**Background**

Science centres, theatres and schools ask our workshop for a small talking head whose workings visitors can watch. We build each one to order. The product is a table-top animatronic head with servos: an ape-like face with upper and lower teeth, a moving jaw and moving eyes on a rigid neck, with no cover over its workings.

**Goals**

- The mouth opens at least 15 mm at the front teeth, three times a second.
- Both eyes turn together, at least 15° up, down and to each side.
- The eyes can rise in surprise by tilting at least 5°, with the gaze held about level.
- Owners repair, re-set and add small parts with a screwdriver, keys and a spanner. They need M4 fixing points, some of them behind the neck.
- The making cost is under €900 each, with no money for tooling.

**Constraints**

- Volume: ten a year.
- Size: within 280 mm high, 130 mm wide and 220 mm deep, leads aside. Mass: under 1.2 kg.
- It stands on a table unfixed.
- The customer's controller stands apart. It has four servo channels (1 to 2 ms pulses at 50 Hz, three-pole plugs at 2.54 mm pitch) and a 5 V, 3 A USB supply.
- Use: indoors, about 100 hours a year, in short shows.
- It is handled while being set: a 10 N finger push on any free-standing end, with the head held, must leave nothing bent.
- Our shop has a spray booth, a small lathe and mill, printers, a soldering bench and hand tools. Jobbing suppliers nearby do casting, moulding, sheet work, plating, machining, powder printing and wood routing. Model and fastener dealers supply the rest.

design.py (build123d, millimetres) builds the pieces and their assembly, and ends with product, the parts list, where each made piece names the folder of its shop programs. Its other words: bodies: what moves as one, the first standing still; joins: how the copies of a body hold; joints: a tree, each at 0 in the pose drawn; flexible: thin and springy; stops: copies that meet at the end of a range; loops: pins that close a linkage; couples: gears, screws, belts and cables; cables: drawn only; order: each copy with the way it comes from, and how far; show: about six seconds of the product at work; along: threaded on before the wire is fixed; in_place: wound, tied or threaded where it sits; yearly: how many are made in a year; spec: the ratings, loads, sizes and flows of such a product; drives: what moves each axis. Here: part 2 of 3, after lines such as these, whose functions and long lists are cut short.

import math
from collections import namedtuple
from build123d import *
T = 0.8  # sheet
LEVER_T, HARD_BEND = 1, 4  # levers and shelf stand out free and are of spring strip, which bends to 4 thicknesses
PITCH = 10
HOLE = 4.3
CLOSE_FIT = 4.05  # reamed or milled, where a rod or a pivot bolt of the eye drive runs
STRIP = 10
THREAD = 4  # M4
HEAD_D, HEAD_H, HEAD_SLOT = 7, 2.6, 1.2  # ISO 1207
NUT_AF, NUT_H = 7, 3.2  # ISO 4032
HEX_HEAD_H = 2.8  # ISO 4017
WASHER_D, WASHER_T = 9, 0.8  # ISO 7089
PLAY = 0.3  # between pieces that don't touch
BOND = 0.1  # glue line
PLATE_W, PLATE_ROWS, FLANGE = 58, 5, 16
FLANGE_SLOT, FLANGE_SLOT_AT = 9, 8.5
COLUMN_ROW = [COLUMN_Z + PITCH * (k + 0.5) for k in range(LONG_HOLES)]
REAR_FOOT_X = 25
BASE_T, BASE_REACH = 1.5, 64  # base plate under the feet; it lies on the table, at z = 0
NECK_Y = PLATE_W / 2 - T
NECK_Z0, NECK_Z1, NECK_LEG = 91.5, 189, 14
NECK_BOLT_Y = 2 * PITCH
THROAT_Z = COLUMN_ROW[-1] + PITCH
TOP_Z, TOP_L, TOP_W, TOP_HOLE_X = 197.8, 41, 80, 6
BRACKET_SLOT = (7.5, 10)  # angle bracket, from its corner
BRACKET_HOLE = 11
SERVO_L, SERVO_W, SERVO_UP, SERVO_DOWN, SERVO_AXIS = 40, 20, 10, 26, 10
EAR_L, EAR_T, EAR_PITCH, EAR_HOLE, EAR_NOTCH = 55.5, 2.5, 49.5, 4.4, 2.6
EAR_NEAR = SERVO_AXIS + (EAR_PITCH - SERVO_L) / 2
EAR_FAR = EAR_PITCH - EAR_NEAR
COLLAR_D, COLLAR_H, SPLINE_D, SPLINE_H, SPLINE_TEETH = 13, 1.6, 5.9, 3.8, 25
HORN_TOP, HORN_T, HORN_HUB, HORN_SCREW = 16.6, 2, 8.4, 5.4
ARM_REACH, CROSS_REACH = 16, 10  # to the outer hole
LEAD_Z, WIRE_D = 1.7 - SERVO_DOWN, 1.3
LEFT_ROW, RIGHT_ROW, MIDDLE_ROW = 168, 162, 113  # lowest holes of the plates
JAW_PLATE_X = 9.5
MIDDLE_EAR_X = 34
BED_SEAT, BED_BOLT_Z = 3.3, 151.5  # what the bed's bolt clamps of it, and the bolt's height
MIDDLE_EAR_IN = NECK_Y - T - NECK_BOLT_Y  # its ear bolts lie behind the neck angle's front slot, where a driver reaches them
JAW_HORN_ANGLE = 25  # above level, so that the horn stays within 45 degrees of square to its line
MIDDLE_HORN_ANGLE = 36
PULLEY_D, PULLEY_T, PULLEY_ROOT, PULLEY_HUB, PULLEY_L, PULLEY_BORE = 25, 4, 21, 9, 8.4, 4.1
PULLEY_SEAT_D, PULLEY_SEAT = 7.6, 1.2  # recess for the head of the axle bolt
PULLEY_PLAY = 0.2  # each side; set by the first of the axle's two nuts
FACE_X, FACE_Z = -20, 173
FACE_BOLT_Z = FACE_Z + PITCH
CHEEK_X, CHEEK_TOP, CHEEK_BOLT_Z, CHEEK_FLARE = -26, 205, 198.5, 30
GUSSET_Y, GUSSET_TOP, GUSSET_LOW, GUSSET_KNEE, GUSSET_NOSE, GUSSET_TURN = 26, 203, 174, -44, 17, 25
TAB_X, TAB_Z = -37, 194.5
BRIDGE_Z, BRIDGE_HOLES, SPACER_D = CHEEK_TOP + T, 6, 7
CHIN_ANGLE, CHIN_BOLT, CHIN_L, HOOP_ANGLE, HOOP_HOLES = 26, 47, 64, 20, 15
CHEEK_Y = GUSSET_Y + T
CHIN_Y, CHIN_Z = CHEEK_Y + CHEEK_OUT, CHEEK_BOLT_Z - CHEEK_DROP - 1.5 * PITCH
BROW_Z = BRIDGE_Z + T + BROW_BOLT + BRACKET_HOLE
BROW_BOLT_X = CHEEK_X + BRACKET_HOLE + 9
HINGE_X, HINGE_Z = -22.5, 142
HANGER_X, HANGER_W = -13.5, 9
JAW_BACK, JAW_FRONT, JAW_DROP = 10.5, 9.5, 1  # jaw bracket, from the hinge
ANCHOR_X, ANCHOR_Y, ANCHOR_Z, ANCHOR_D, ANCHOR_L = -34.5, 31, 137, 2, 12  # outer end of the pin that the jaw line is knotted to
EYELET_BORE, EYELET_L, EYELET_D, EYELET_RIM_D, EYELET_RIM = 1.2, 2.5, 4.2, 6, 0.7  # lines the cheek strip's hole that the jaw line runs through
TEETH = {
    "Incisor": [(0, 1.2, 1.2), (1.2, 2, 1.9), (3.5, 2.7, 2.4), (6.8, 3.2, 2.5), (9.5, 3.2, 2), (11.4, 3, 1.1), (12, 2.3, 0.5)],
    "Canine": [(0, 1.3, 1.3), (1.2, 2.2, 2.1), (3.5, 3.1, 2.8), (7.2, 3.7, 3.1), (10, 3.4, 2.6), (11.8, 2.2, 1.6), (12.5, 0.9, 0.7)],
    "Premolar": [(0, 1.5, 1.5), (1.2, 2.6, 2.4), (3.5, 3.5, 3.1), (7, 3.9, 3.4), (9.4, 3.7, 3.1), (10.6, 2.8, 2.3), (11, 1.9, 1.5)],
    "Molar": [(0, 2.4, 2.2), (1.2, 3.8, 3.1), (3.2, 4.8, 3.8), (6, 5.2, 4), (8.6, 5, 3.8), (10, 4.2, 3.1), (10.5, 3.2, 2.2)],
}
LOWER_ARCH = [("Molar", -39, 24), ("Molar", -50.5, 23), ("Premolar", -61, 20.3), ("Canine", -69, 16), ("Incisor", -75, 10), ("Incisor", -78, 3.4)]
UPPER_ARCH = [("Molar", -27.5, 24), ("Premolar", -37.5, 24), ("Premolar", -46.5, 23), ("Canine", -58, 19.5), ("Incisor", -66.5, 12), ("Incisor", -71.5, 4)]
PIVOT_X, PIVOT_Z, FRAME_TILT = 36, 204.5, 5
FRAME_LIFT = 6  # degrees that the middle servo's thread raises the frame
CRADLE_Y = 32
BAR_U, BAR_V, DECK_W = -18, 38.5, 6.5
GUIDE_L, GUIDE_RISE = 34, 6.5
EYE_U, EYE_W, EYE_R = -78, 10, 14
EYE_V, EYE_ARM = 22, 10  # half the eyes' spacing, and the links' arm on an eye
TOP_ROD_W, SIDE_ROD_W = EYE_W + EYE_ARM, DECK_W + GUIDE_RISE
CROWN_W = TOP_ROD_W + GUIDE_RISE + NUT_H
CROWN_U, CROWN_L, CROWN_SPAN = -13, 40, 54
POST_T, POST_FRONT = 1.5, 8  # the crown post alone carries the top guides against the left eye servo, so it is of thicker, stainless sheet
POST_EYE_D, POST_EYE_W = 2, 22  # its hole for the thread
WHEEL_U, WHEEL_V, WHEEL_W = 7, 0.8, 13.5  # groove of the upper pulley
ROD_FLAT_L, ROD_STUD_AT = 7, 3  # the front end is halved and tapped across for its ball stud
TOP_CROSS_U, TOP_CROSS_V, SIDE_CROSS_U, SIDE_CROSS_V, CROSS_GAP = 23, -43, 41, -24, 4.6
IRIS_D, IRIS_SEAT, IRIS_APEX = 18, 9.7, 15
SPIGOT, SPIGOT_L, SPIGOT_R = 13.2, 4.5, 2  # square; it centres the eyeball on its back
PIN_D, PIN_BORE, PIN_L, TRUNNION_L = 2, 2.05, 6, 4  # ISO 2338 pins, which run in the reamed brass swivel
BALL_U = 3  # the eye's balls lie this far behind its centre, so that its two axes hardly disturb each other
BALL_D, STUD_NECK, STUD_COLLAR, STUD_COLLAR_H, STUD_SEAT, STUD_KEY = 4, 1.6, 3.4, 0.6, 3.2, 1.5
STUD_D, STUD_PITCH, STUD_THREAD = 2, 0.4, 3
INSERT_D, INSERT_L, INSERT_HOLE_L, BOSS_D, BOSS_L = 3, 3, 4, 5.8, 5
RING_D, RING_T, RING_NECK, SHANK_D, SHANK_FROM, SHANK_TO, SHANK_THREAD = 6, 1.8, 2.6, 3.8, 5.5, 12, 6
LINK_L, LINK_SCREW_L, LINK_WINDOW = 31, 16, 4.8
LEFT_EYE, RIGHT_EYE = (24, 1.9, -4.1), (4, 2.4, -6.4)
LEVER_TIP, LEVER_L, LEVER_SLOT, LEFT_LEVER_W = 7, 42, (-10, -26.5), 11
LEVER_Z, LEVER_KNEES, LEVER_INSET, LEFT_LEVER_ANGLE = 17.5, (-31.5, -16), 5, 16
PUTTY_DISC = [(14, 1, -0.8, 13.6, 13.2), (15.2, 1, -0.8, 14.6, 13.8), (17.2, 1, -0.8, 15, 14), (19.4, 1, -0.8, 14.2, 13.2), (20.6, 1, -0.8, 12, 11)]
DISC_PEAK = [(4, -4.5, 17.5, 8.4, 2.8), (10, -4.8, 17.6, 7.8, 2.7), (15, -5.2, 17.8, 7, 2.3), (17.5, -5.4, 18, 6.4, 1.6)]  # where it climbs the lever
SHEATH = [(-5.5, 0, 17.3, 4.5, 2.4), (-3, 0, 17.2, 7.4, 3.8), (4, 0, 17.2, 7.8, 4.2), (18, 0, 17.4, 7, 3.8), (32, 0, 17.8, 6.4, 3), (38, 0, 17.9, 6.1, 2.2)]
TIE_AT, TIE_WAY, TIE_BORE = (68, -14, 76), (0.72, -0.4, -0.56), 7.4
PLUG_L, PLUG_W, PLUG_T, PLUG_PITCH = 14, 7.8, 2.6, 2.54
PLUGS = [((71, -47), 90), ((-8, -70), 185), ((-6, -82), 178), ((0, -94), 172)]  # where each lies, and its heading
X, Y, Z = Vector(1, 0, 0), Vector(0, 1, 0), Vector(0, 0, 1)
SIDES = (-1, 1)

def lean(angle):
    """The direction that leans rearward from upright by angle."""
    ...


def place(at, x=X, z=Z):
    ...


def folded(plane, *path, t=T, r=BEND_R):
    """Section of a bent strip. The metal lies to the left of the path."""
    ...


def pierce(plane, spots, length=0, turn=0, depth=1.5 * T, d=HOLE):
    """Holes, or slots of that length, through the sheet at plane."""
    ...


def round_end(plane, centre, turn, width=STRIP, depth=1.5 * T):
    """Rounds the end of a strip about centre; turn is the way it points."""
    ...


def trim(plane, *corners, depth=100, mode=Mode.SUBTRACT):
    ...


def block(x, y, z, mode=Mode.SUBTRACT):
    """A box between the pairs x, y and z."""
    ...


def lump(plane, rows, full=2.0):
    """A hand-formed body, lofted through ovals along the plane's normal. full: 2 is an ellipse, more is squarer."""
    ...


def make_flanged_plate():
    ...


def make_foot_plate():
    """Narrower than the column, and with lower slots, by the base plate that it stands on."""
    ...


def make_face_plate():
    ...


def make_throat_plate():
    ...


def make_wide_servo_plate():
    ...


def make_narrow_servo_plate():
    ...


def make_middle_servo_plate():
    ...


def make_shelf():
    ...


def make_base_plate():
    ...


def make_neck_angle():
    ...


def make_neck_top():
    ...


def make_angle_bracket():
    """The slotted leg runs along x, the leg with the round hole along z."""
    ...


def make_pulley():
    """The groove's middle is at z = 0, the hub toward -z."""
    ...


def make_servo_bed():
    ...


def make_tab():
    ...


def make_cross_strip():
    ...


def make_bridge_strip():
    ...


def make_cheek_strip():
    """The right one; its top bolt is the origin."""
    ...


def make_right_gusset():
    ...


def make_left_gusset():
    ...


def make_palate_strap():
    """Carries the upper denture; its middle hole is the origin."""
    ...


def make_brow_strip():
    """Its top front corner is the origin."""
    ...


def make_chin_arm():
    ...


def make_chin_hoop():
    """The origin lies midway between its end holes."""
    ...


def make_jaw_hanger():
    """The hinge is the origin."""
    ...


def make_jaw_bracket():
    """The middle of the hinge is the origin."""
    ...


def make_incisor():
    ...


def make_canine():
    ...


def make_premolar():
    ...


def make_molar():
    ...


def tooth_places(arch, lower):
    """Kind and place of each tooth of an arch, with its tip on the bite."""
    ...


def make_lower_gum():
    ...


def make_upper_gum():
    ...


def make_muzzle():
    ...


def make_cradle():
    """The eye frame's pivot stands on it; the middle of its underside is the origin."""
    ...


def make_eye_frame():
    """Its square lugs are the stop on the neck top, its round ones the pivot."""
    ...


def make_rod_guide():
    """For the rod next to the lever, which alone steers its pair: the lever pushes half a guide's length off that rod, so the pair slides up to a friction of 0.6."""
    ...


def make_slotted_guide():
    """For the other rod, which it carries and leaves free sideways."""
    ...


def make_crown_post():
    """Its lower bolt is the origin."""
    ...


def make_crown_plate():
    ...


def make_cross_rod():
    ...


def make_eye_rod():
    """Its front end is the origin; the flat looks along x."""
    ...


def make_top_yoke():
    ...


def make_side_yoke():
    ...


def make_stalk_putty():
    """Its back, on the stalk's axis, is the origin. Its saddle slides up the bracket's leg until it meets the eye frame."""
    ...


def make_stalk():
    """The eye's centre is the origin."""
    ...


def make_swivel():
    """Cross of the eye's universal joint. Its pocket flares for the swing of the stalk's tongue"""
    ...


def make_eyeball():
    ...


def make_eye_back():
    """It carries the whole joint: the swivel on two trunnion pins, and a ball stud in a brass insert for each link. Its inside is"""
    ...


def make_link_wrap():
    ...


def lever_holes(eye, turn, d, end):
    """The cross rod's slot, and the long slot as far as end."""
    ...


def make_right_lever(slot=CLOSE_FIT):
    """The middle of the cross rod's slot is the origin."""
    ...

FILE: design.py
def make_left_lever(slot=CLOSE_FIT):
    """Two bends bring its tip in to the cross rod, and square to it. The middle of that rod's slot lies on the z axis."""
    slope = Plane((LEVER_KNEES[1], 0, -LEVER_INSET), x_dir=(LEVER_KNEES[1] - LEVER_KNEES[0], 0, -LEVER_INSET), z_dir=(LEVER_INSET, 0, LEVER_KNEES[1] - LEVER_KNEES[0]))
    with BuildPart() as lever:
        extrude(folded(Plane.XZ, (-LEVER_L, 0), (LEVER_KNEES[0], 0), (LEVER_KNEES[1], -LEVER_INSET), (LEVER_TIP, -LEVER_INSET), t=LEVER_T, r=HARD_BEND * LEVER_T),
                amount=LEFT_LEVER_W / 2, both=True)
        round_end(Plane.XY.offset(-LEVER_INSET), (LEVER_TIP - LEFT_LEVER_W / 2, 0), 0, LEFT_LEVER_W)
        lever_holes(LEFT_EYE, LEFT_SLOT_TURN, slot, LEVER_KNEES[1] - HOLE)
        pierce(slope, [((LEVER_SLOT[1] - LEVER_KNEES[1] - HOLE / 2) / 2, 0)], LEVER_KNEES[1] - LEVER_SLOT[1] + HOLE / 2, depth=2 * LEVER_T)
    return lever.part


def horn_pocket(arms, reach):
    extrude(horn_outline(arms, reach, BOND), amount=HORN_TOP, mode=Mode.SUBTRACT)
    Cylinder(HORN_SCREW / 2 + PLAY, 4 * HORN_TOP, mode=Mode.SUBTRACT)  # right through, for the horn's screw and its driver


def lever_slit(at, width=STRIP):
    with Locations(at):
        with Locations((-LEVER_L - BOND, 0, LEVER_T / 2)):
            Box(LEVER_L, width + 2 * BOND, LEVER_T + 2 * BOND, align=(Align.MIN, Align.CENTER, Align.CENTER), mode=Mode.SUBTRACT)


def make_putty_disc():
    """Joins the left lever to its horn, in the horn's coordinates."""
    with BuildPart() as disc:
        add(lump(Plane.XY, PUTTY_DISC))
        add(lump(Plane.YZ, DISC_PEAK, 3))
        horn_pocket(4, CROSS_REACH)
        lever_slit(LEFT_HORN.inverse() * LEFT_LEVER, LEFT_LEVER_W)
        with Locations(LEFT_HORN.inverse() * LEFT_LEVER):  # room for the lever's bend
            block((LEVER_KNEES[0] - LEVER_T, 0), (-LEFT_LEVER_W, LEFT_LEVER_W), (-LEVER_INSET, 0))
    return disc.part


def make_lever_sheath():
    """Joins the right lever to its horn, in the horn's coordinates."""
    with BuildPart() as sheath:
        add(lump(Plane.YZ, SHEATH, 2.8))
        horn_pocket(2, ARM_REACH)
        lever_slit(RIGHT_HORN.inverse() * RIGHT_LEVER)
    return sheath.part


# ---- Bought parts

def make_bolt(length):
    with BuildPart() as bolt:
        Cylinder(HEAD_D / 2, HEAD_H, align=(Align.CENTER, Align.CENTER, Align.MIN))
        fillet(bolt.edges().sort_by(Axis.Z)[-1], 0.6)
        Cylinder(THREAD / 2, length, align=(Align.CENTER, Align.CENTER, Align.MAX))
        chamfer(bolt.edges().sort_by(Axis.Z)[0], 0.4)
        with Locations((0, 0, HEAD_H)):
            Box(HEAD_D + 1, HEAD_SLOT, 2 * HEAD_SLOT, mode=Mode.SUBTRACT)
    return bolt.part


def make_hex_bolt(length):
    with BuildPart() as bolt:
        with BuildSketch():
            RegularPolygon(NUT_AF / 2, 6, major_radius=False)
        extrude(amount=HEX_HEAD_H)
        Cylinder(THREAD / 2, length, align=(Align.CENTER, Align.CENTER, Align.MAX))
        chamfer(bolt.edges().sort_by(Axis.Z)[0], 0.4)
    return bolt.part


def make_nut():
    flat, corner, edge = NUT_AF / 2, NUT_AF / 2 + 0.7, 0.5
    with BuildPart() as nut:
        with BuildSketch(Plane.XZ):
            with BuildLine():
                Polyline((THREAD / 2, 0), (flat - 0.1, 0), (corner, edge), (corner, NUT_H - edge), (flat - 0.1, NUT_H), (THREAD / 2, NUT_H), close=True)
            make_face()
        revolve(axis=Axis.Z)
        with BuildSketch():
            RegularPolygon(flat, 6, major_radius=False)
        extrude(amount=NUT_H, mode=Mode.INTERSECT)
    return nut.part


def ring(outer, bore, high):
    with BuildPart() as part:
        with BuildSketch():
            Circle(outer / 2)
            Circle(bore / 2, mode=Mode.SUBTRACT)
        extrude(amount=high)
    return part.part


def make_washer():
    return ring(WASHER_D, HOLE, WASHER_T)


def make_spacer():
    return ring(SPACER_D, HOLE, BRIDGE_Z - TOP_Z)


def dowel(d, length):
    with BuildPart() as pin:
        Cylinder(d / 2, length, align=(Align.CENTER, Align.CENTER, Align.MIN))
        chamfer(pin.edges().filter_by(GeomType.CIRCLE), 0.2)
    return pin.part


def make_swivel_pin():
    return dowel(PIN_D, PIN_L)


def make_trunnion_pin():
    return dowel(PIN_D, TRUNNION_L)


def make_anchor_pin():
    return dowel(ANCHOR_D, ANCHOR_L)


def make_ball_stud():
    """The ball's centre is the origin, the thread points to -z. A hexagon key drives it through the top of the ball."""
    with BuildPart() as stud:
        Sphere(BALL_D / 2)
        Cylinder(STUD_NECK / 2, STUD_SEAT, align=(Align.CENTER, Align.CENTER, Align.MAX))
        with Locations((0, 0, -STUD_SEAT)):
            Cylinder(STUD_COLLAR / 2, STUD_COLLAR_H, align=(Align.CENTER, Align.CENTER, Align.MIN))
            Cylinder(STUD_D / 2, STUD_THREAD, align=(Align.CENTER, Align.CENTER, Align.MAX))
        with BuildSketch(Plane.XY.offset(BALL_D / 2)):
            RegularPolygon(STUD_KEY / 2, 6, major_radius=False)
        extrude(amount=-BALL_D / 2, mode=Mode.SUBTRACT)
    return stud.part


def make_ball_link():
    """Its nylon ring snaps over a ball at the origin, along z, and sits on it without play; the shank points to x."""
    with BuildPart() as link:
        with BuildSketch():
            Circle(RING_D / 2)
            Rectangle(SHANK_FROM, RING_NECK, align=(Align.MIN, Align.CENTER))
        extrude(amount=RING_T / 2, both=True)
        with BuildSketch(Plane.YZ.offset(SHANK_FROM)):
            Circle(SHANK_D / 2)
        extrude(amount=SHANK_TO - SHANK_FROM)
        Sphere(BALL_D / 2 + 0.01, mode=Mode.SUBTRACT)
        with Locations(place((SHANK_TO, 0, 0), Y, X)):
            Hole(STUD_D / 2, SHANK_THREAD)
    return link.part


def make_link_screw():
    with BuildPart() as screw:
        Cylinder(STUD_D / 2, LINK_SCREW_L, align=(Align.CENTER, Align.CENTER, Align.MAX))
    return screw.part


def make_insert():
    with BuildPart() as insert:
        Cylinder(INSERT_D / 2, INSERT_L, align=(Align.CENTER, Align.CENTER, Align.MAX))
        Hole(STUD_D / 2)
    return insert.part


def make_line_eyelet():
    """The middle of its bore is the origin, its rim is at +z. The bore is rounded from face to face."""
    half = EYELET_L / 2
    with BuildPart() as eyelet:
        with BuildSketch(Plane.XZ):
            with BuildLine():
                mouth, seat = EYELET_BORE / 2 + half, half - EYELET_RIM
                Polyline((mouth, -half), (EYELET_D / 2, -half), (EYELET_D / 2, seat), (EYELET_RIM_D / 2, seat), (EYELET_RIM_D / 2, half - 0.4), (EYELET_RIM_D / 2 - 0.4, half), (mouth, half))
                ThreePointArc((mouth, half), (EYELET_BORE / 2, 0), (mouth, -half))
            make_face()
        revolve(axis=Axis.Z)
    return eyelet.part


def make_iris():
    rim = math.sqrt(EYE_R ** 2 - (IRIS_D / 2) ** 2)
    with BuildPart() as iris:
        with BuildSketch():
            with BuildLine():
                Polyline((-IRIS_APEX, 0), (-IRIS_SEAT, 0), (-IRIS_SEAT, IRIS_D / 2), (-rim, IRIS_D / 2))
                TangentArc((-IRIS_APEX, 0), (-rim, IRIS_D / 2), tangent=(0, 1))
            make_face()
        revolve(axis=Axis.X)
    return iris.part


def make_line_swivel():
    """Fishing swivel. Its small eye is bonded on the end of the anchor pin and keeps the knot on; its barrel is drawn solid"""
    with BuildPart() as swivel:
        with Locations((6.2, 0, 0)):
            Cylinder(0.5, 10, rotation=(0, 90, 0))
            Cylinder(1.5, 6, rotation=(0, 90, 0))
        with Locations((13.7, 0, 0)):
            Torus(2.6, 0.6, rotation=(90, 0, 0))
        Cylinder(ANCHOR_D / 2 + 0.8, 1.2, rotation=(90, 0, 0))
        Cylinder(ANCHOR_D / 2 + BOND / 2, 2, rotation=(90, 0, 0), mode=Mode.SUBTRACT)
    return swivel.part


def make_servo_case():
    """The underside of the ears is z = 0, the output's axis is z; the lead leaves at +x."""
    middle = SERVO_AXIS - SERVO_L / 2
    with BuildPart() as case:
        with Locations((middle, 0, (SERVO_UP - SERVO_DOWN) / 2)):
            Box(SERVO_L, SERVO_W, SERVO_UP + SERVO_DOWN)
        fillet(case.edges().filter_by(Axis.Z), 1.2)
        chamfer(case.edges().group_by(Axis.Z)[-1], 0.6)
        for z in (-2.5, 5.5 - SERVO_DOWN):  # seams between lid, middle and floor
            with BuildSketch(Plane.XY.offset(z)):
                with Locations((middle, 0)):
                    Rectangle(SERVO_L + 1, SERVO_W + 1)
                    RectangleRounded(SERVO_L - 0.5, SERVO_W - 0.5, 1, mode=Mode.SUBTRACT)
            extrude(amount=0.3, mode=Mode.SUBTRACT)
        with BuildSketch():
            with Locations((middle, 0)):
                RectangleRounded(EAR_L, SERVO_W - 1, 1.5)
                with GridLocations(EAR_PITCH, PITCH, 2, 2):
                    Circle(EAR_HOLE / 2, mode=Mode.SUBTRACT)
                with GridLocations(EAR_L, PITCH, 2, 2):
                    Rectangle(EAR_L - EAR_PITCH, EAR_NOTCH, mode=Mode.SUBTRACT)
        extrude(amount=EAR_T)
        trim(Plane.XZ, (middle - EAR_L / 2 + 1, EAR_T), (middle + EAR_L / 2 - 1, EAR_T), (SERVO_AXIS - 1, EAR_T + 2), (SERVO_AXIS - SERVO_L + 1, EAR_T + 2), depth=0.6, mode=Mode.ADD)
        with BuildSketch(Plane.XY.offset(SERVO_UP)):
            Circle(COLLAR_D / 2)
            with Locations((-8, 0)):
                Circle(5)
        extrude(amount=COLLAR_H)
        with BuildSketch(Plane.XY.offset(SERVO_UP)):  # recess of the label
            with Locations((-19.5, 0)):
                RectangleRounded(10, 15, 1)
        extrude(amount=-0.3, mode=Mode.SUBTRACT)
        with BuildSketch(Plane.XY.offset(-SERVO_DOWN)):  # the four case screws
            with Locations((middle, 0)):
                with GridLocations(SERVO_L - 5, SERVO_W - 5, 2, 2):
                    Circle(1.8)
                    Circle(1.4, mode=Mode.SUBTRACT)
                    Rectangle(3, 0.5)
        extrude(amount=0.6, mode=Mode.SUBTRACT)
        with Locations((0, 0, SERVO_UP + COLLAR_H)):
            Hole(SPLINE_D / 2 + 0.05, 4)
        block((SERVO_AXIS - 1, SERVO_AXIS + 1), (-3, 3), (LEAD_Z - 1.6, LEAD_Z + 1.6), Mode.ADD)  # grommet of the lead
    return case.part


def make_servo_output():
    top = SERVO_UP + COLLAR_H + SPLINE_H
    with BuildPart() as output:
        with Locations((0, 0, top)):
            Cylinder(SPLINE_D / 2, SPLINE_H + 3.9, align=(Align.CENTER, Align.CENTER, Align.MAX))
        with Locations((0, 0, top - SPLINE_H / 2 + 0.2)):
            with PolarLocations(SPLINE_D / 2, SPLINE_TEETH):
                Box(0.5, 0.3, SPLINE_H - 0.4, mode=Mode.SUBTRACT)
    return output.part


def horn_outline(arms, reach, grow=0):
    tip, root = 2.2 + grow, 3.7 + grow
    with BuildSketch() as outline:
        Circle(HORN_HUB / 2 + grow)
        with PolarLocations(0, arms):
            Polygon((0, -root), (reach, -tip), (reach, tip), (0, root), align=None)
        with PolarLocations(reach, arms):
            Circle(tip)
    return outline.sketch


def horn(arms, reach):
    low = SERVO_UP + COLLAR_H + 0.5
    with BuildPart() as part:
        extrude(horn_outline(arms, reach).moved(Pos(0, 0, HORN_TOP - HORN_T)), amount=HORN_T, dir=Z)
        with Locations((0, 0, low)):
            Cylinder(HORN_HUB / 2, HORN_TOP - low, align=(Align.CENTER, Align.CENTER, Align.MIN))
            Cylinder(SPLINE_D / 2 + 0.02, SPLINE_H - 0.5, align=(Align.CENTER, Align.CENTER, Align.MIN), mode=Mode.SUBTRACT)
        for radius in range(reach, 6, -3):
            with PolarLocations(radius, arms):
                Cylinder(0.8, 2 * HORN_TOP, mode=Mode.SUBTRACT)
        with Locations((0, 0, HORN_TOP)):  # the horn's screw
            Cylinder(HORN_SCREW / 2, 1.4, align=(Align.CENTER, Align.CENTER, Align.MIN))
        with Locations((0, 0, HORN_TOP + 1.4)):
            Box(3.4, 0.7, 1.6, mode=Mode.SUBTRACT)
            Box(0.7, 3.4, 1.6, mode=Mode.SUBTRACT)
    return part.part


def make_arm_horn():
    return horn(2, ARM_REACH)


def make_cross_horn():
    return horn(4, CROSS_REACH)


def make_plug():
    """Three sockets at 2.54 mm; the lead enters at the origin."""
    with BuildPart() as plug:
        Box(PLUG_L, PLUG_W, PLUG_T, align=(Align.MIN, Align.CENTER, Align.MIN))
        for k in (-1, 0, 1):
            block((PLUG_L - 6, PLUG_L), (k * PLUG_PITCH - 0.4, k * PLUG_PITCH + 0.4), (PLUG_T / 2 - 0.4, PLUG_T / 2 + 0.4))
            block((5, 7.5), (k * PLUG_PITCH - 0.7, k * PLUG_PITCH + 0.7), (PLUG_T - 0.6, PLUG_T))
        block((2, PLUG_L), (PLUG_W / 2, PLUG_W / 2 + 1), (0, 0.8), Mode.ADD)  # key
    return plug.part


def make_lead_tie():
    with BuildPart() as tie:
        Cylinder(TIE_BORE / 2 + 1, 2.5)
        with Locations((TIE_BORE / 2 + 2, 0, 0)):
            Box(3.5, 4.4, 4.4)
        Cylinder(TIE_BORE / 2, 5, mode=Mode.SUBTRACT)
    return tie.part


# ---- Places

FRAME = Pos(PIVOT_X, 0, PIVOT_Z) * Rot(0, FRAME_TILT, 0)
U, W = lean(90 + FRAME_TILT), lean(FRAME_TILT)


def on_frame(u, v, w):
    return (FRAME * Pos(u, v, w)).position


def eye_place(side):
    return FRAME * Pos(EYE_U, side * EYE_V, EYE_W)


LEFT_SERVO = place((FLANGE_SLOT_AT + 2 * PITCH + EAR_NEAR, T - NECK_Y, LEFT_ROW + 1.5 * PITCH), -X, -Y)
RIGHT_SERVO = place((FLANGE_SLOT_AT + PITCH + EAR_FAR, NECK_Y + T, RIGHT_ROW + PITCH / 2), X, Y)
JAW_SERVO = place((JAW_PLATE_X + PITCH + EAR_NEAR, NECK_Y, COLUMN_ROW[6] + PITCH / 2), -X, Y)
MIDDLE_SERVO = place((MIDDLE_EAR_X, T - NECK_Y + MIDDLE_EAR_IN + EAR_FAR, MIDDLE_ROW + 1.5 * PITCH), Y, X)
SERVOS = [JAW_SERVO, MIDDLE_SERVO, LEFT_SERVO, RIGHT_SERVO]

LEFT_PIN = on_frame(TOP_CROSS_U, LEFT_SERVO.position.Y - LEVER_Z, TOP_ROD_W + CROSS_GAP)
RIGHT_PIN = on_frame(SIDE_CROSS_U, RIGHT_SERVO.position.Y + LEVER_Z, SIDE_ROD_W - CROSS_GAP)
LEFT_SLOT, RIGHT_SLOT = lean(-LEFT_EYE[0]), lean(-RIGHT_EYE[0])
LEFT_TIP, RIGHT_TIP = LEFT_PIN + LEFT_SLOT * sum(LEFT_EYE[1:]) / 2, RIGHT_PIN + RIGHT_SLOT * sum(RIGHT_EYE[1:]) / 2
RIGHT_WAY = (RIGHT_TIP - RIGHT_SERVO.position - Y * LEVER_Z).normalized()
LEFT_SLOT_TURN, RIGHT_SLOT_TURN = LEFT_LEVER_ANGLE + LEFT_EYE[0], -RIGHT_WAY.get_angle(RIGHT_SLOT)
LEFT_LEVER = place(LEFT_TIP, lean(LEFT_LEVER_ANGLE), -Y)
RIGHT_LEVER = place(RIGHT_TIP, RIGHT_WAY, Y)
LEFT_HORN = place(LEFT_SERVO.position, lean(LEFT_LEVER_ANGLE), -Y)
RIGHT_HORN = place(RIGHT_SERVO.position, RIGHT_WAY, Y)
JAW_HORN = place(JAW_SERVO.position, lean(JAW_HORN_ANGLE - 90), Y)
MIDDLE_HORN = MIDDLE_SERVO * Rot(0, 0, 180 + MIDDLE_HORN_ANGLE)

SIDE_PULLEY = place((FLANGE_SLOT_AT, NECK_Y + T + NUT_H + PULLEY_PLAY + PULLEY_L - PULLEY_T / 2, RIGHT_ROW + 2 * PITCH), X, Y)
TOP_PULLEY = FRAME * place((WHEEL_U, WHEEL_V, WHEEL_W), X, -Y)
CHIN_WAY = lean(180 + CHIN_ANGLE)
HOOP_AT = Vector(CHEEK_X, 0, CHIN_Z) + CHIN_WAY * CHIN_BOLT
TEETH_PLACES = [(kind, at, lower) for arch, lower in ((UPPER_ARCH, False), (LOWER_ARCH, True)) for kind, at in tooth_places(arch, lower)]

CHEEK_DOWN, CHEEK_FACE = -Rot(CHEEK_FLARE, 0, 0).z_axis.direction, Rot(CHEEK_FLARE, 0, 0).y_axis.direction
EYELET_AT = Vector(CHEEK_X, CHEEK_Y, CHEEK_BOLT_Z - PITCH / 2) + CHEEK_DOWN * 1.5 * PITCH + CHEEK_FACE * (EYELET_RIM - EYELET_L / 2)

# Guides, each left then right. The left lever pushes the top rods, the right one the side rods.
TOP_GUIDES = [FRAME * place((BAR_U, side * EYE_V, TOP_ROD_W + GUIDE_RISE), X, -Z) for side in SIDES]
SIDE_GUIDES = [FRAME * Pos(BAR_U + PITCH, side * EYE_V + EYE_ARM, DECK_W) for side in SIDES]

# The balls on an eye, top then side; z is the way that the stud points, and that its link comes from
EYE_BALLS = [place((BALL_U, 0, EYE_ARM), X, -Y), place((BALL_U, EYE_ARM, 0), X, -Z)]
TOP_BALL_U = EYE_U + BALL_U + math.sqrt(LINK_L ** 2 - STUD_SEAT ** 2)
SIDE_BALL_U = EYE_U + BALL_U + math.sqrt(LINK_L ** 2 - (SIDE_ROD_W - STUD_SEAT - EYE_W) ** 2)
EYE_STUDS = [eye_place(side) * ball for ball in EYE_BALLS for side in SIDES]
ROD_STUDS = [*(FRAME * place((TOP_BALL_U, side * EYE_V - STUD_SEAT, TOP_ROD_W), X, -Y) for side in SIDES),
             *(FRAME * place((SIDE_BALL_U, side * EYE_V + EYE_ARM, SIDE_ROD_W - STUD_SEAT), X, -Z) for side in SIDES)]
# Each link, top ones first: from the ball on the eye along x to the ball on the rod
LINKS = [place(a.position, way, way.cross(a.y_axis.direction)) for a, b in zip(EYE_STUDS, ROD_STUDS) for way in [b.position - a.position]]

# A bolt: under its head, the way of its shank, its length, where its nuts start along it, the way of their corners, where its washer starts, a hexagon head
Bolt = namedtuple("Bolt", "at way length nuts corner washer hexagon", defaults=(6, (2 * T,), Z, None, False))
EAR_GRIP = (T + EAR_T,)
PIVOT_GRIP = (WASHER_T + T,)
WASHER_GRIP = (WASHER_T + 2 * T,)
POST_GRIP = (T + POST_T,)
AXLE, AXLE_HEAD = PULLEY_L - PULLEY_SEAT + 2 * PULLEY_PLAY, PULLEY_T / 2 - PULLEY_SEAT + PULLEY_PLAY
BOLTS = {
    "foot": [Bolt((T, y, COLUMN_ROW[0]), -X, corner=Y) for y in (-NECK_BOLT_Y, NECK_BOLT_Y)],
    "shelf": [Bolt((0, y, COLUMN_ROW[6]), X) for y in (-PITCH, PITCH)],
    "rear foot": [Bolt((REAR_FOOT_X + FLANGE_SLOT_AT, y, PLATE_W + T), -Z, corner=Y) for y in (-PITCH, PITCH)],
    "jaw plate": [Bolt((JAW_PLATE_X, PLATE_W / 2, z), -Y, corner=X) for z in COLUMN_ROW[6:8]],
    "jaw servo": [Bolt((JAW_PLATE_X + PITCH, NECK_Y + EAR_T, z), -Y, 8, EAR_GRIP, X) for z in COLUMN_ROW[6:8]],
    "left plate": [Bolt((FLANGE_SLOT_AT, 2 * T - NECK_Y, LEFT_ROW + k * PITCH), -Y) for k in (0, 1)],
    "middle plate": [Bolt((FLANGE_SLOT_AT, 2 * T - NECK_Y, MIDDLE_ROW + k * PITCH), -Y) for k in (1, 2)],
    "left servo": [Bolt((FLANGE_SLOT_AT + 2 * PITCH, 2 * T - NECK_Y, LEFT_ROW + k * PITCH), -Y, 8, EAR_GRIP, X) for k in (1, 2)],
    "right plate": [Bolt((FLANGE_SLOT_AT, NECK_Y - T, RIGHT_ROW), Y, nuts=WASHER_GRIP, washer=2 * T)],
    "right servo": [Bolt((FLANGE_SLOT_AT + PITCH, NECK_Y, RIGHT_ROW + k * PITCH), Y, 8, EAR_GRIP, X) for k in (0, 1)],
    "side pulley": [Bolt(SIDE_PULLEY.position + Y * AXLE_HEAD, -Y, 16, (AXLE, AXLE + NUT_H + 2 * T))],
    "left angle": [Bolt((0, -NECK_BOLT_Y, z), X) for z in COLUMN_ROW[-2:]],
    "right angle": [Bolt((0, NECK_BOLT_Y, z), X) for z in COLUMN_ROW[-2:]],
    **{f"{name} throat": [Bolt((0, side * NECK_BOLT_Y, THROAT_Z + k * PITCH), X) for k in (0, 3)] for name, side in zip(("left", "right"), SIDES)},
    "middle servo": [Bolt((MIDDLE_EAR_X - T, -NECK_BOLT_Y, MIDDLE_ROW + k * PITCH), X, 8, EAR_GRIP) for k in (1, 2)],
    "bed": [Bolt((FLANGE_SLOT_AT, NECK_Y + BED_SEAT, BED_BOLT_Z), -Y, 8, (BED_SEAT + T,))],
    "cradle": [Bolt((PIVOT_X, side * 2 * PITCH, TOP_Z - T), Z, corner=X) for side in SIDES],
    "neck top": [Bolt((-T, side * NECK_BOLT_Y, FACE_BOLT_Z), X, nuts=(3 * T,)) for side in SIDES],
    "gussets": [Bolt((FACE_X - T, side * NECK_BOLT_Y, FACE_BOLT_Z), X) for side in SIDES],
    "strap": [Bolt((FACE_X - T, side * PITCH, FACE_Z), X) for side in SIDES],
    "cross strip": [Bolt((CHEEK_X, side * PITCH, CHEEK_TOP - T), Z, 8, corner=X) for side in SIDES],
    "cheeks": [Bolt((CHEEK_X, side * CHEEK_Y, CHEEK_BOLT_Z), -Y * side, corner=X) for side in SIDES],
    "jaw tab": [Bolt((HINGE_X + JAW_BACK + T, 0, HINGE_Z - JAW_DROP), -X, corner=Y)],
    "left hinge": [Bolt((HINGE_X, -NECK_Y - WASHER_T, HINGE_Z), Y, 8, PIVOT_GRIP, X, 0)],
    "right hinge": [Bolt((HINGE_X, NECK_Y + WASHER_T, HINGE_Z), -Y, 8, PIVOT_GRIP, X, 0)],
    # The hangers' heads face each other inside the face plate. They are hexagons, held from its open back while the nuts are driven from outside
    "left hanger": [Bolt((HANGER_X, T - NECK_Y, FACE_Z - PITCH), -Y, corner=X, hexagon=True)],
    "right hanger": [Bolt((HANGER_X, NECK_Y - T, z), Y, 6, WASHER_GRIP, X, 2 * T, True) for z in (FACE_Z - PITCH, FACE_Z)],
    "face": [Bolt((-BRACKET_HOLE, side * (PLATE_W / 2 + T), FACE_BOLT_Z), -Y * side) for side in SIDES],
    "hoop": [Bolt(HOOP_AT + Y * side * (CHIN_Y + T), -Y * side) for side in SIDES],
    "chin": [Bolt((CHEEK_X, side * (CHIN_Y + T + WASHER_T), CHIN_Z), -Y * side, nuts=WASHER_GRIP, washer=0) for side in SIDES],
    "bridge end": [Bolt((TOP_HOLE_X, 0, BRIDGE_Z + T), -Z, 16, (BRIDGE_Z - TOP_Z + 2 * T,), Y)],
    "bridge": [Bolt((CHEEK_X, 0, BRIDGE_Z + 2 * T), -Z, nuts=(3 * T,), corner=X)],
    "brow stay": [Bolt((CHEEK_X + BRACKET_HOLE - T, 0, BROW_Z - BRACKET_HOLE), X)],
    "brow foot": [Bolt((CHEEK_X - 2 * PITCH, 0, BRIDGE_Z + 2 * T), -Z, corner=X)],
    "brow": [Bolt((CHEEK_X - 2 * PITCH + BRACKET_HOLE - T, 0, BROW_Z - BRACKET_HOLE), X)],
    "brow end": [Bolt((BROW_BOLT_X, 0, BROW_Z + T), -Z, corner=Y)],
    "left tab": [Bolt((TAB_X, -GUSSET_Y - NUT_H - T, TAB_Z), Y, 8, (T, 2 * T + NUT_H))],
    "right tab": [Bolt((TAB_X, GUSSET_Y + NUT_H + T, TAB_Z), -Y, 8, (T, 2 * T + NUT_H))],
    "pivot": [Bolt((PIVOT_X, side * (CRADLE_Y + WASHER_T), PIVOT_Z), -Y * side, 8, PIVOT_GRIP, X, 0) for side in SIDES],
    "deck": [Bolt(on_frame(BAR_U, side * EYE_V + v, DECK_W + T), -W, corner=Y) for side in SIDES for v in (0, EYE_ARM)],
    "post": [Bolt(on_frame(BAR_U, 0, DECK_W - T), W, nuts=POST_GRIP, corner=Y)],
    "top pulley": [Bolt(TOP_PULLEY.position - Y * AXLE_HEAD, Y, 16, (AXLE, AXLE + NUT_H + T), U)],
    "left guide": [Bolt(on_frame(BAR_U, -EYE_V, CROWN_W + T), -W, 8, (T, 2 * T + NUT_H), U)],
    "right guide": [Bolt(on_frame(BAR_U, EYE_V, CROWN_W + T), -W, 8, (T, 2 * T + NUT_H), U)],
    "crown": [Bolt(on_frame(BAR_U, 0, CROWN_W + T), -W, nuts=POST_GRIP, corner=Y)],
}
ALL_BOLTS = [bolt for bolts in BOLTS.values() for bolt in bolts]
ALL_NUTS = [(bolt, along) for bolt in ALL_BOLTS for along in bolt.nuts]
WASHERED = [bolt for bolt in ALL_BOLTS if bolt.washer is not None]


def bolt_kind(bolt):
    return "Hex" if bolt.hexagon else {6: "Short", 8: "Middle", 16: "Long"}[bolt.length]


def bolt_places(kind):
    return [place(b.at, b.corner, -b.way) * Rot(0, 0, 0 if b.hexagon else 55 + 40 * k) for k, b in enumerate(ALL_BOLTS) if bolt_kind(b) == kind]


def teeth_of(kind):
    return [at for k, at, _ in TEETH_PLACES if k == kind]


if __name__ == "__main__":
    flanged, foot_plate, neck_angle, narrow_plate, bracket, pulley = make_flanged_plate(), make_foot_plate(), make_neck_angle(), make_narrow_servo_plate(), make_angle_bracket(), make_pulley()
    cheek, tab, chin_arm, hanger, guide, slotted_guide = make_cheek_strip(), make_tab(), make_chin_arm(), make_jaw_hanger(), make_rod_guide(), make_slotted_guide()
    incisor, canine, premolar, molar = make_incisor(), make_canine(), make_premolar(), make_molar()
    eye_rod, cross_rod, top_yoke, side_yoke = make_eye_rod(), make_cross_rod(), make_top_yoke(), make_side_yoke()
    stud, insert, trunnion, ball_link, link_screw, wrap = make_ball_stud(), make_insert(), make_trunnion_pin(), make_ball_link(), make_link_screw(), make_link_wrap()
    stalk_putty, stalk, swivel, pin, eyeball, eye_back, iris = make_stalk_putty(), make_stalk(), make_swivel(), make_swivel_pin(), make_eyeball(), make_eye_back(), make_iris()
    case, output, arm_horn, cross_horn, plug = make_servo_case(), make_servo_output(), make_arm_horn(), make_cross_horn(), make_plug()
    short_bolt, middle_bolt, long_bolt, hex_bolt, nut, washer = make_bolt(6), make_bolt(8), make_bolt(16), make_hex_bolt(6), make_nut(), make_washer()
    assembly = Compound(children=[
        place((0, 0, COLUMN_ROW[5]), Z, X) * flanged,  # Flanged plate-1
        place(((BASE_T - PLATE_W) / 2, 0, BASE_T), Y, Z) * foot_plate,  # Foot plate-1
        place((REAR_FOOT_X, 0, (PLATE_W + BASE_T) / 2), Y, X) * foot_plate,  # Foot plate-2
        Pos(T, 0, PLATE_W) * make_shelf(),  # Shelf-1
        Location() * make_base_plate(),  # Base plate-1
        *[place((T, side * NECK_Y, (NECK_Z0 + NECK_Z1) / 2), X, -Z * side) * neck_angle for side in SIDES],  # Neck angle
        place((0, -NECK_BOLT_Y, THROAT_Z), Y, X) * make_throat_plate(),  # Throat plate-1
        Pos(0, 0, TOP_Z) * make_neck_top(),  # Neck top-1

        place((FLANGE_SLOT_AT, 2 * T - NECK_Y, LEFT_ROW), X, -Y) * make_wide_servo_plate(),  # Wide servo plate-1
        place((JAW_PLATE_X, NECK_Y, COLUMN_ROW[6]), X, -Y) * narrow_plate,  # Narrow servo plate-1
        place((FLANGE_SLOT_AT, NECK_Y + T, RIGHT_ROW), X, -Y) * narrow_plate,  # Narrow servo plate-2
        Pos(FLANGE_SLOT_AT, T - NECK_Y, MIDDLE_ROW) * make_middle_servo_plate(),  # Middle servo plate-1
        Location() * make_servo_bed(),  # Servo bed-1
        *[at * case for at in SERVOS],  # Servo case
        *[at * output for at in SERVOS],  # Servo output
        *[at * cross_horn for at in (JAW_HORN, LEFT_HORN)],  # Cross horn
        *[at * arm_horn for at in (MIDDLE_HORN, RIGHT_HORN)],  # Arm horn
        *[at * pulley for at in (SIDE_PULLEY, TOP_PULLEY)],  # Pulley
        *[place((0, side * (PLATE_W / 2 + T), FACE_BOLT_Z), -Y * side, -X) * bracket for side in SIDES],  # Angle bracket
        *[place((x + BRACKET_HOLE, 0, BRIDGE_Z + T), Z, -X) * bracket for x in (CHEEK_X, CHEEK_X - 2 * PITCH)],  # Angle bracket
        place((CHEEK_X + BRACKET_HOLE, 0, BROW_Z), X, -Z) * bracket,  # Angle bracket-5
        *[FRAME * place((BAR_U - BRACKET_SLOT[0], side * EYE_V, DECK_W + T), X, -Z) * bracket for side in SIDES],  # Angle bracket
        place((FACE_X, 0, FACE_Z), Z, X) * make_face_plate(),  # Face plate-1
        Location() * make_left_gusset(),  # Left gusset-1
        Location() * make_right_gusset(),  # Right gusset-1
        Pos(FACE_X, 0, FACE_Z) * make_palate_strap(),  # Palate strap-1
        *[place((CHEEK_X, side * CHEEK_Y, CHEEK_BOLT_Z), X * side) * cheek for side in SIDES],  # Cheek strip
        place((CHEEK_X, -2 * PITCH, CHEEK_TOP), Y) * make_cross_strip(),  # Cross strip-1
        Pos(CHEEK_X - 3 * PITCH, 0, BRIDGE_Z) * make_bridge_strip(),  # Bridge strip-1
        Pos(TOP_HOLE_X, 0, TOP_Z) * make_spacer(),  # Spacer-1
        Pos(CHEEK_X - 2 * PITCH + BRACKET_HOLE, 0, BROW_Z + T) * make_brow_strip(),  # Brow strip-1
        *[place((TAB_X, side * (GUSSET_Y + NUT_H), TAB_Z), -X, Y * side) * tab for side in SIDES],  # Tab
        place((HINGE_X + JAW_BACK, 0, HINGE_Z - JAW_DROP), -Z, X) * tab,  # Tab-3
        *[place((CHEEK_X, side * CHIN_Y, CHIN_Z), CHIN_WAY, Y * side) * chin_arm for side in SIDES],  # Chin arm
        Pos(HOOP_AT) * Rot(0, -HOOP_ANGLE, 0) * make_chin_hoop(),  # Chin hoop-1
        *[place((HINGE_X, y, HINGE_Z), X, -Y) * hanger for y in (T - NECK_Y, NECK_Y)],  # Jaw hanger
        Pos(HINGE_X, 0, HINGE_Z) * make_jaw_bracket(),  # Jaw bracket-1
        Location() * make_lower_gum(),  # Lower gum-1
        Location() * make_upper_gum(),  # Upper gum-1
        *[at * incisor for at in teeth_of("Incisor")],  # Incisor
        *[at * canine for at in teeth_of("Canine")],  # Canine
        *[at * premolar for at in teeth_of("Premolar")],  # Premolar
        *[at * molar for at in teeth_of("Molar")],  # Molar
        place((ANCHOR_X, ANCHOR_Y, ANCHOR_Z), X, -Y) * make_anchor_pin(),  # Anchor pin-1
        Pos(ANCHOR_X, ANCHOR_Y - 0.8, ANCHOR_Z) * Rot(0, 36, 0) * make_line_swivel(),  # Line swivel-1
        place(EYELET_AT, X, CHEEK_FACE) * make_line_eyelet(),  # Line eyelet-1
        Location() * make_muzzle(),  # Muzzle-1
        Pos(PIVOT_X, 0, TOP_Z) * make_cradle(),  # Cradle-1
        FRAME * make_eye_frame(),  # Eye frame-1
        *[at * guide for at in (TOP_GUIDES[0], SIDE_GUIDES[1])],  # Rod guide
        *[at * slotted_guide for at in (TOP_GUIDES[1], SIDE_GUIDES[0])],  # Slotted guide
        FRAME * Pos(BAR_U, 0, DECK_W) * make_crown_post(),  # Crown post-1
        FRAME * Pos(CROWN_U, 0, CROWN_W) * make_crown_plate(),  # Crown plate-1
        *[at * place((-ROD_STUD_AT, 0, -STUD_SEAT), Z, -X) * eye_rod for at in ROD_STUDS],  # Eye rod
        FRAME * place((TOP_CROSS_U, TOP_CROSS_V, TOP_ROD_W + CROSS_GAP), X, -Y) * cross_rod,  # Cross rod-1
        FRAME * place((SIDE_CROSS_U, SIDE_CROSS_V, SIDE_ROD_W - CROSS_GAP), X, -Y) * cross_rod,  # Cross rod-2
        *[FRAME * Pos(TOP_CROSS_U, side * EYE_V, TOP_ROD_W) * top_yoke for side in SIDES],  # Top yoke
        *[FRAME * Pos(SIDE_CROSS_U, side * EYE_V + EYE_ARM, SIDE_ROD_W) * side_yoke for side in SIDES],  # Side yoke
        *[FRAME * Pos(BAR_U - BRACKET_SLOT[0], side * EYE_V, EYE_W) * stalk_putty for side in SIDES],  # Stalk putty
        *[eye_place(side) * stalk for side in SIDES],  # Stalk
        *[eye_place(side) * swivel for side in SIDES],  # Swivel
        *[eye_place(side) * place((0, -PIN_L / 2, 0), X, Y) * pin for side in SIDES],  # Swivel pin
        *[eye_place(side) * place(Z * end * SPIGOT / 2, X, -Z * end) * trunnion for side in SIDES for end in SIDES],  # Trunnion pin
        *[eye_place(side) * eyeball for side in SIDES],  # Eyeball
        *[eye_place(side) * eye_back for side in SIDES],  # Eye back
        *[eye_place(side) * iris for side in SIDES],  # Iris
        *[at * Pos(0, 0, -STUD_SEAT) * insert for at in EYE_STUDS],  # Insert
        *[at * stud for at in EYE_STUDS],  # Eye stud
        *[at * stud for at in ROD_STUDS],  # Rod stud
        *[at * end * ball_link for at in LINKS for end in (Location(), Pos(LINK_L, 0, 0) * Rot(0, 0, 180))],  # Ball link
        *[at * place(((LINK_L + LINK_SCREW_L) / 2, 0, 0), Y, X) * link_screw for at in LINKS],  # Link screw
        *[at * wrap for at in LINKS],  # Link wrap
        LEFT_LEVER * make_left_lever(),  # Left lever-1
        RIGHT_LEVER * make_right_lever(),  # Right lever-1
        LEFT_HORN * make_putty_disc(),  # Putty disc-1
        RIGHT_HORN * make_lever_sheath(),  # Lever sheath-1
        *[at * short_bolt for at in bolt_places("Short")],  # Short bolt
        *[at * middle_bolt for at in bolt_places("Middle")],  # Middle bolt
        *[at * long_bolt for at in bolt_places("Long")],  # Long bolt
        *[at * hex_bolt for at in bolt_places("Hex")],  # Hex bolt
        *[place(Vector(b.at) + b.way * along, b.corner, b.way) * nut for b, along in ALL_NUTS],  # Nut
        *[place(Vector(b.at) + b.way * b.washer, b.corner, b.way) * washer for b in WASHERED],  # Washer
        *[Pos(*at, 0) * Rot(0, 0, heading) * plug for at, heading in PLUGS],  # Servo plug
        Plane(TIE_AT, x_dir=Vector(TIE_WAY).cross(Y), z_dir=TIE_WAY).location * make_lead_tie(),  # Lead tie-1
    ])


# ---- Product

def copies(piece, *numbers):
    return [f"{piece}-{n}" for n in numbers]


def index_in(items, item):
    return next(k for k, other in enumerate(items) if other is item) + 1


def bolt_name(bolt):
    return f"{bolt_kind(bolt)} bolt-{index_in([b for b in ALL_BOLTS if bolt_kind(b) == bolt_kind(bolt)], bolt)}"


def nut_names(bolt):
    return [f"Nut-{k + 1}" for k, (b, _) in enumerate(ALL_NUTS) if b is bolt]


def hardware(*sets):
    return [name for key in sets for bolt in BOLTS[key] for name in (bolt_name(bolt), *nut_names(bolt))]


def teeth_names(lower):
    return [f"{kind}-{sum(other == kind for other, _, _ in TEETH_PLACES[:k + 1])}" for k, (kind, _, low) in enumerate(TEETH_PLACES) if low == lower]


def put(names, way=None, travel=30):
    step = {"put": [names] if isinstance(names, str) else names}
    return step | {"from": way, "travel": travel} if way is not None else step


def put_along(name, *moves):
    return {"put": [name], "path": list(moves)}


def put_bolt(bolt):
    return put(bolt_name(bolt), -bolt.way, bolt.length + 1)


def put_nut(bolt, k=0):
    """NUT_WAYS has the way on for those that lie in a nook."""
    name, off = nut_names(bolt)[k], bolt.length - bolt.nuts[k] + 0.2
    on = next((way for key, way in NUT_WAYS.items() if any(b is bolt for b in BOLTS[key])), None)
    return put_along(name, bolt.way * off, *on) if on else put(name, bolt.way, off + 0.8)


def put_washer(bolt):
    return put(f"Washer-{index_in(WASHERED, bolt)}", bolt.way if bolt.washer else -bolt.way, 5)


def bolt_steps(bolt):
    washer = [] if bolt.washer is None else [put_washer(bolt)]
    return [put_bolt(bolt), *washer, put_nut(bolt)] if bolt.washer else [*washer, put_bolt(bolt), put_nut(bolt)]


def bolt_up(*sets):
    return [step for key in sets for bolt in BOLTS[key] for step in bolt_steps(bolt)]


def group(name, *steps):
    return {"group": name, "steps": list(steps)}


def hanger_steps(key, n):
    return group(key, put(f"Jaw hanger-{n}"), *bolt_up(key))


def tab_steps(key, n):
    bolt = BOLTS[key][0]
    return [group(key, put(f"Tab-{n}"), *bolt_up(key)), put("@" + key, -bolt.way, 10), put_nut(bolt, 1)]


def pulley_steps(key, n):
    bolt = BOLTS[key][0]
    return group(key, put(bolt_name(bolt)), put(f"Pulley-{n}", bolt.way, 20), put_nut(bolt))


def eye_steps(n):
    return [group(f"eye back {n}", put(f"Eye back-{n}"), put(f"Insert-{n}", -Y, 20), put(f"Insert-{n + 2}", -W, 20)),
            group(f"eye {n}", put(f"Stalk-{n}"), put(f"Swivel-{n}", -U, 10), put(f"Swivel pin-{n}", Y, 10), put(f"@eye back {n}", U, 55),
                  put(f"Trunnion pin-{2 * n - 1}", -W, 15), put(f"Trunnion pin-{2 * n}", W, 15), put(f"Eye stud-{n}", -Y, 20), put(f"Eye stud-{n + 2}", -W, 20),
                  put(f"Eyeball-{n}", -U, 10), put(f"Iris-{n}", -U, 5)),
            put(f"Stalk putty-{n}", -W, 20), put(f"@eye {n}", -U, 40)]


def rod_steps(n):
    return [group(f"rod {n}", put(f"Eye rod-{n}"), put(f"Rod stud-{n}", ROD_STUDS[n - 1].z_axis.direction, 5)), put(f"@rod {n}", -U, 100)]


def link_steps(n):
    way = LINKS[n - 1].x_axis.direction
    return [group(f"link {n}", put(f"Ball link-{2 * n - 1}"), put(f"Link screw-{n}", way, 8), put(f"Link wrap-{n}", way, 20), put(f"Ball link-{2 * n}", way, 10)),
            put_along(f"@link {n}", EYE_STUDS[n - 1].z_axis.direction * 3.3, (W if n < 3 else Y) * 8)]


def servo(n, horn_name):
    return [f"Servo case-{n}", f"Servo output-{n}", horn_name]


def made(name, material, finish, **more):
    return {name: {"folder": name.lower().replace(" ", "_"), "material": material, "finish": finish, **more}}


def cheese_head(length):
    return {"bought": f"ISO1207 M4x{length} slotted cheese head screw", "material": "steel", "finish": "nickel",
            "threads": [{"male": True, "d": THREAD, "pitch": 0.7, "from": [0, 0, 0], "to": [0, 0, -length]}]}


def thread_m2(male, start, end):
    return [{"male": male, "d": STUD_D, "pitch": STUD_PITCH, "from": start, "to": end}]


def hinge(name, on, moves, at, axis, span=None, **more):
    return {"name": name, "type": "hinge", "on": on, "moves": moves, "at": at, "axis": axis, **({"range": span} if span else {}), **more}


NUT_WAYS = {"chin": [-X * 70], "bridge end": [-Z * 38, X * 90], "crown": [-W * 4.5, Y * 50]}
BALL_STUD = {"bought": "ball stud 4 mm with 1.5 hexagon socket, M2 x 3, for model ball links", "material": "steel", "finish": "nickel", "grams": 0.4,
             "threads": thread_m2(True, [0, 0, -STUD_SEAT], [0, 0, -STUD_SEAT - STUD_THREAD])}
STEEL_PIECES = ["Flanged plate", "Foot plate", "Base plate", "Neck angle", "Throat plate", "Neck top", "Middle servo plate", "Angle bracket",
                "Face plate", "Left gusset", "Right gusset", "Palate strap", "Cheek strip", "Cross strip", "Bridge strip", "Brow strip", "Tab", "Chin arm", "Chin hoop",
                "Jaw hanger", "Jaw bracket", "Cradle", "Eye frame", "Rod guide", "Slotted guide", "Crown plate"]
HARD_PIECES = ["Shelf", "Left lever", "Right lever", "Wide servo plate", "Narrow servo plate"]
PUTTY, GUM, IVORY = "#c9c266 paint", "#b95a26 paint", "#e8dba6 plastic"
RESIN_PIECES = {"Servo bed": PUTTY, "Top yoke": PUTTY, "Side yoke": PUTTY, "Stalk putty": PUTTY, "Lever sheath": PUTTY, "Putty disc": "#d58636 paint",
                "Muzzle": "#8a5c3a paint", "Upper gum": GUM, "Lower gum": GUM, "Eyeball": "#f1ecd8 plastic", "Link wrap": "#c9c4bb plastic", **dict.fromkeys(TEETH, IVORY)}
SERVO = "hobby servo Futaba S3003, 4.8 V, 0.31 N m, 1 A at stall"
SERVO_JOINTS = ["jaw servo", "middle servo", "left eye servo", "right eye servo"]
LINK_NAMES = ["left top link", "right top link", "left side link", "right side link"]
EYE_NAMES = ["left", "right"]
# The horn's arm on its line over the line's arm on the jaw, or on the eye frame, whose ratio allows 0.15 mm for the thread's stretch and the pivot's play.
# Both arms change as they turn: these are the means
JAW_RATIO, LIFT_RATIO = 0.8, 0.6
LINE_ARM = 8  # of the jaw horn, square to its line
PULLEY_RATIO = round(2 * LINE_ARM / PULLEY_ROOT, 2)
# The controller's limits, in degrees at the servos
WIDE, SHUT = -15, 9.6
LIFTED = FRAME_LIFT / LIFT_RATIO
DOWN, UP, LEFT, RIGHT = -5.8, 5.1, -5.8, 4.9
TALK = [(SHUT, 0, 0, RIGHT, 0.5), (WIDE, 0, UP, RIGHT, 0.5), (9, 0, UP, LEFT, 0.7), (-10, 0, DOWN, LEFT, 0.6), (9, 0, DOWN, RIGHT, 0.7), (WIDE, LIFTED, DOWN, RIGHT, 0.6),
        (8, LIFTED, DOWN, LEFT, 0.7), (-13, LIFTED, UP, RIGHT, 0.7), (SHUT, LIFTED, 0, 0, 0.5), (0, 0, 0, 0, 0.6)]
LINE_D, THREAD_D, BAND_D = 0.5, 0.3, 1.4
# Each lead from its servo to the tie, and from the tie to its plug
LEAD_RUNS = [
    ([(15.5, -3, 71.5), (23, -13, 73), (37, -16, 73), (52, -11, 80)], [(84, -26, 58), (96, -42, 30), (94, -60, 6), (82, -61, 1.5)]),
    ([(9.7, 36.5, 128), (6, 44, 118), (11, 40, 101), (27, 35, 89), (40, 22, 86), (50, 4, 90)], [(86, -26, 60), (102, -44, 34), (98, -72, 8), (60, -76, 1.5), (20, -69, 1.3)]),
    ([(24, -5, 175), (30, -11, 160), (41, -20, 143), (45, -23, 124), (40, -22, 104), (39, -19, 90), (48, -13, 85)], [(88, -25, 63), (108, -44, 38), (104, -78, 8), (62, -87, 1.5), (22, -83, 1.3)]),
    ([(73, 12, 164), (71, 31, 150), (68.5, 29, 134), (66, 16, 113), (59, 0, 93)], [(90, -24, 67), (114, -44, 42), (110, -84, 8), (64, -100, 1.5), (26, -98, 1.3)]),
]


def cable(d, finish, points, first=None, last=None):
    """points: (body, place); it runs smoothly through them."""
    spots = [Vector(p) for _, p in points]
    ways = [((b - p).normalized() + (p - a).normalized()).normalized() for a, p, b in zip(spots, spots[1:], spots[2:])]
    ways = [first or (spots[1] - spots[0]).normalized(), *ways, last or (spots[-1] - spots[-2]).normalized()]
    return {"d": d, "finish": finish, "through": [[body, p, way] for (body, _), p, way in zip(points, spots, ways)]}


def taut(d, *runs):
    """A line that runs straight from corner to corner; each run is two (body, place)."""
    through = []
    for (first, a), (last, b) in runs:
        way = (Vector(b) - Vector(a)).normalized()
        through += [[first, Vector(a), way], [last, Vector(b), way]]
    return {"d": d, "finish": "white plastic", "through": through}


def lead(n):
    """Ground, supply and signal of one servo, side by side."""
    servo_plane, tie_way = Plane(SERVOS[n]), Vector(TIE_WAY).normalized()
    plug = Plane(Pos(*PLUGS[n][0], PLUG_T / 2) * Rot(0, 0, PLUGS[n][1]))
    tie = Vector(TIE_AT) + tie_way.cross(Y).cross(tie_way).normalized() * WIRE_D * (n - 1.5)
    run = [servo_plane.from_local_coords((SERVO_AXIS + 1, 0, LEAD_Z)), *map(Vector, LEAD_RUNS[n][0]), tie - tie_way * 7, tie + tie_way * 7, *map(Vector, LEAD_RUNS[n][1]), plug.origin]
    across = [servo_plane.y_dir]
    for a, b in zip(run, run[2:]):
        flat = (b - a).cross(Y if b.Z > PITCH else Z).normalized()
        across.append(flat if flat.dot(across[-1]) > 0 else -flat)
    across.append(plug.y_dir if plug.y_dir.dot(across[-1]) > 0 else -plug.y_dir)
    return [cable(WIRE_D, f"{colour} plastic", [("neck", p + side * k * WIRE_D) for p, side in zip(run, across)], servo_plane.x_dir, plug.x_dir)
            for k, colour in ((-1, "black"), (0, "red"), (1, "white"))]


def over(pulley, d, angle):
    """A place in a pulley's groove."""
    return pulley.position + lean(angle) * (PULLEY_ROOT + d + 0.1) / 2


def off_eyelet(toward):
    """Where the jaw line leaves the eyelet's rounded bore on its way to that place."""
    way = (Vector(toward) - EYELET_AT).normalized()
    out = (way - CHEEK_FACE * way.dot(CHEEK_FACE)).normalized()
    ring = EYELET_AT + out * (EYELET_BORE + EYELET_L) / 2
    way, face = (Vector(toward) - ring).normalized(), CHEEK_FACE * math.copysign(1, way.dot(CHEEK_FACE))
    return ring + (face - way * face.dot(way)).normalized() * (EYELET_L + LINE_D + 0.1) / 2


JAW_KNOT = (JAW_HORN * Pos(CROSS_REACH, 0, HORN_TOP + LINE_D)).position
ANCHOR_KNOT = Vector(ANCHOR_X, ANCHOR_Y - 2.5, ANCHOR_Z + ANCHOR_D / 2)
# From the horn over the side pulley and through the eyelet in a spare hole of the cheek strip to the anchor pin
JAW_LINE = taut(LINE_D, [("jaw horn", JAW_KNOT), ("neck", over(SIDE_PULLEY, LINE_D, 84))],
                [("side pulley", over(SIDE_PULLEY, LINE_D, 34)), ("side pulley", over(SIDE_PULLEY, LINE_D, 32))],
                [("neck", over(SIDE_PULLEY, LINE_D, -18)), ("neck", off_eyelet(over(SIDE_PULLEY, LINE_D, -18)))],
                [("neck", EYELET_AT + CHEEK_FACE * 0.1), ("neck", EYELET_AT - CHEEK_FACE * 0.1)],
                [("neck", off_eyelet(ANCHOR_KNOT)), ("jaw", ANCHOR_KNOT)])
# Braided UHMWPE fishing line, which stretches under 0.1 mm at the frame's 1.3 N. It is tied taut with the frame on its stop,
# from the middle horn over the top pulley to the crown post
TILT_KNOT = (MIDDLE_HORN * Pos(ARM_REACH, 0, HORN_TOP + THREAD_D)).position
TILT_THREAD = taut(THREAD_D, [("middle horn", TILT_KNOT), ("eye frame", over(TOP_PULLEY, THREAD_D, 90))],
                   [("eye frame", over(TOP_PULLEY, THREAD_D, 46)), ("eye frame", over(TOP_PULLEY, THREAD_D, 44))],
                   [("eye frame", over(TOP_PULLEY, THREAD_D, 0)), ("eye frame", on_frame(BAR_U - POST_FRONT + POST_T, 0, POST_EYE_W - POST_EYE_D / 2 + THREAD_D))])
BAND = [(17, -28.2, 123), (17, -28.2, 135.5), (17, -27.8, 138), (17, -25, 138.9), (17.5, 20, 139.6), (18, 31, 139.4), (18.5, 35.6, 131), (19, 35.2, 120), (20, 29, 111), (18, 0, 108.6),
        (17, -25, 107.6), (17, -27.8, 108), (17, -28.2, 110.5), (17, -28.2, 123)]

product = {
    "name": "Animatronic head",
    "yearly": 10,
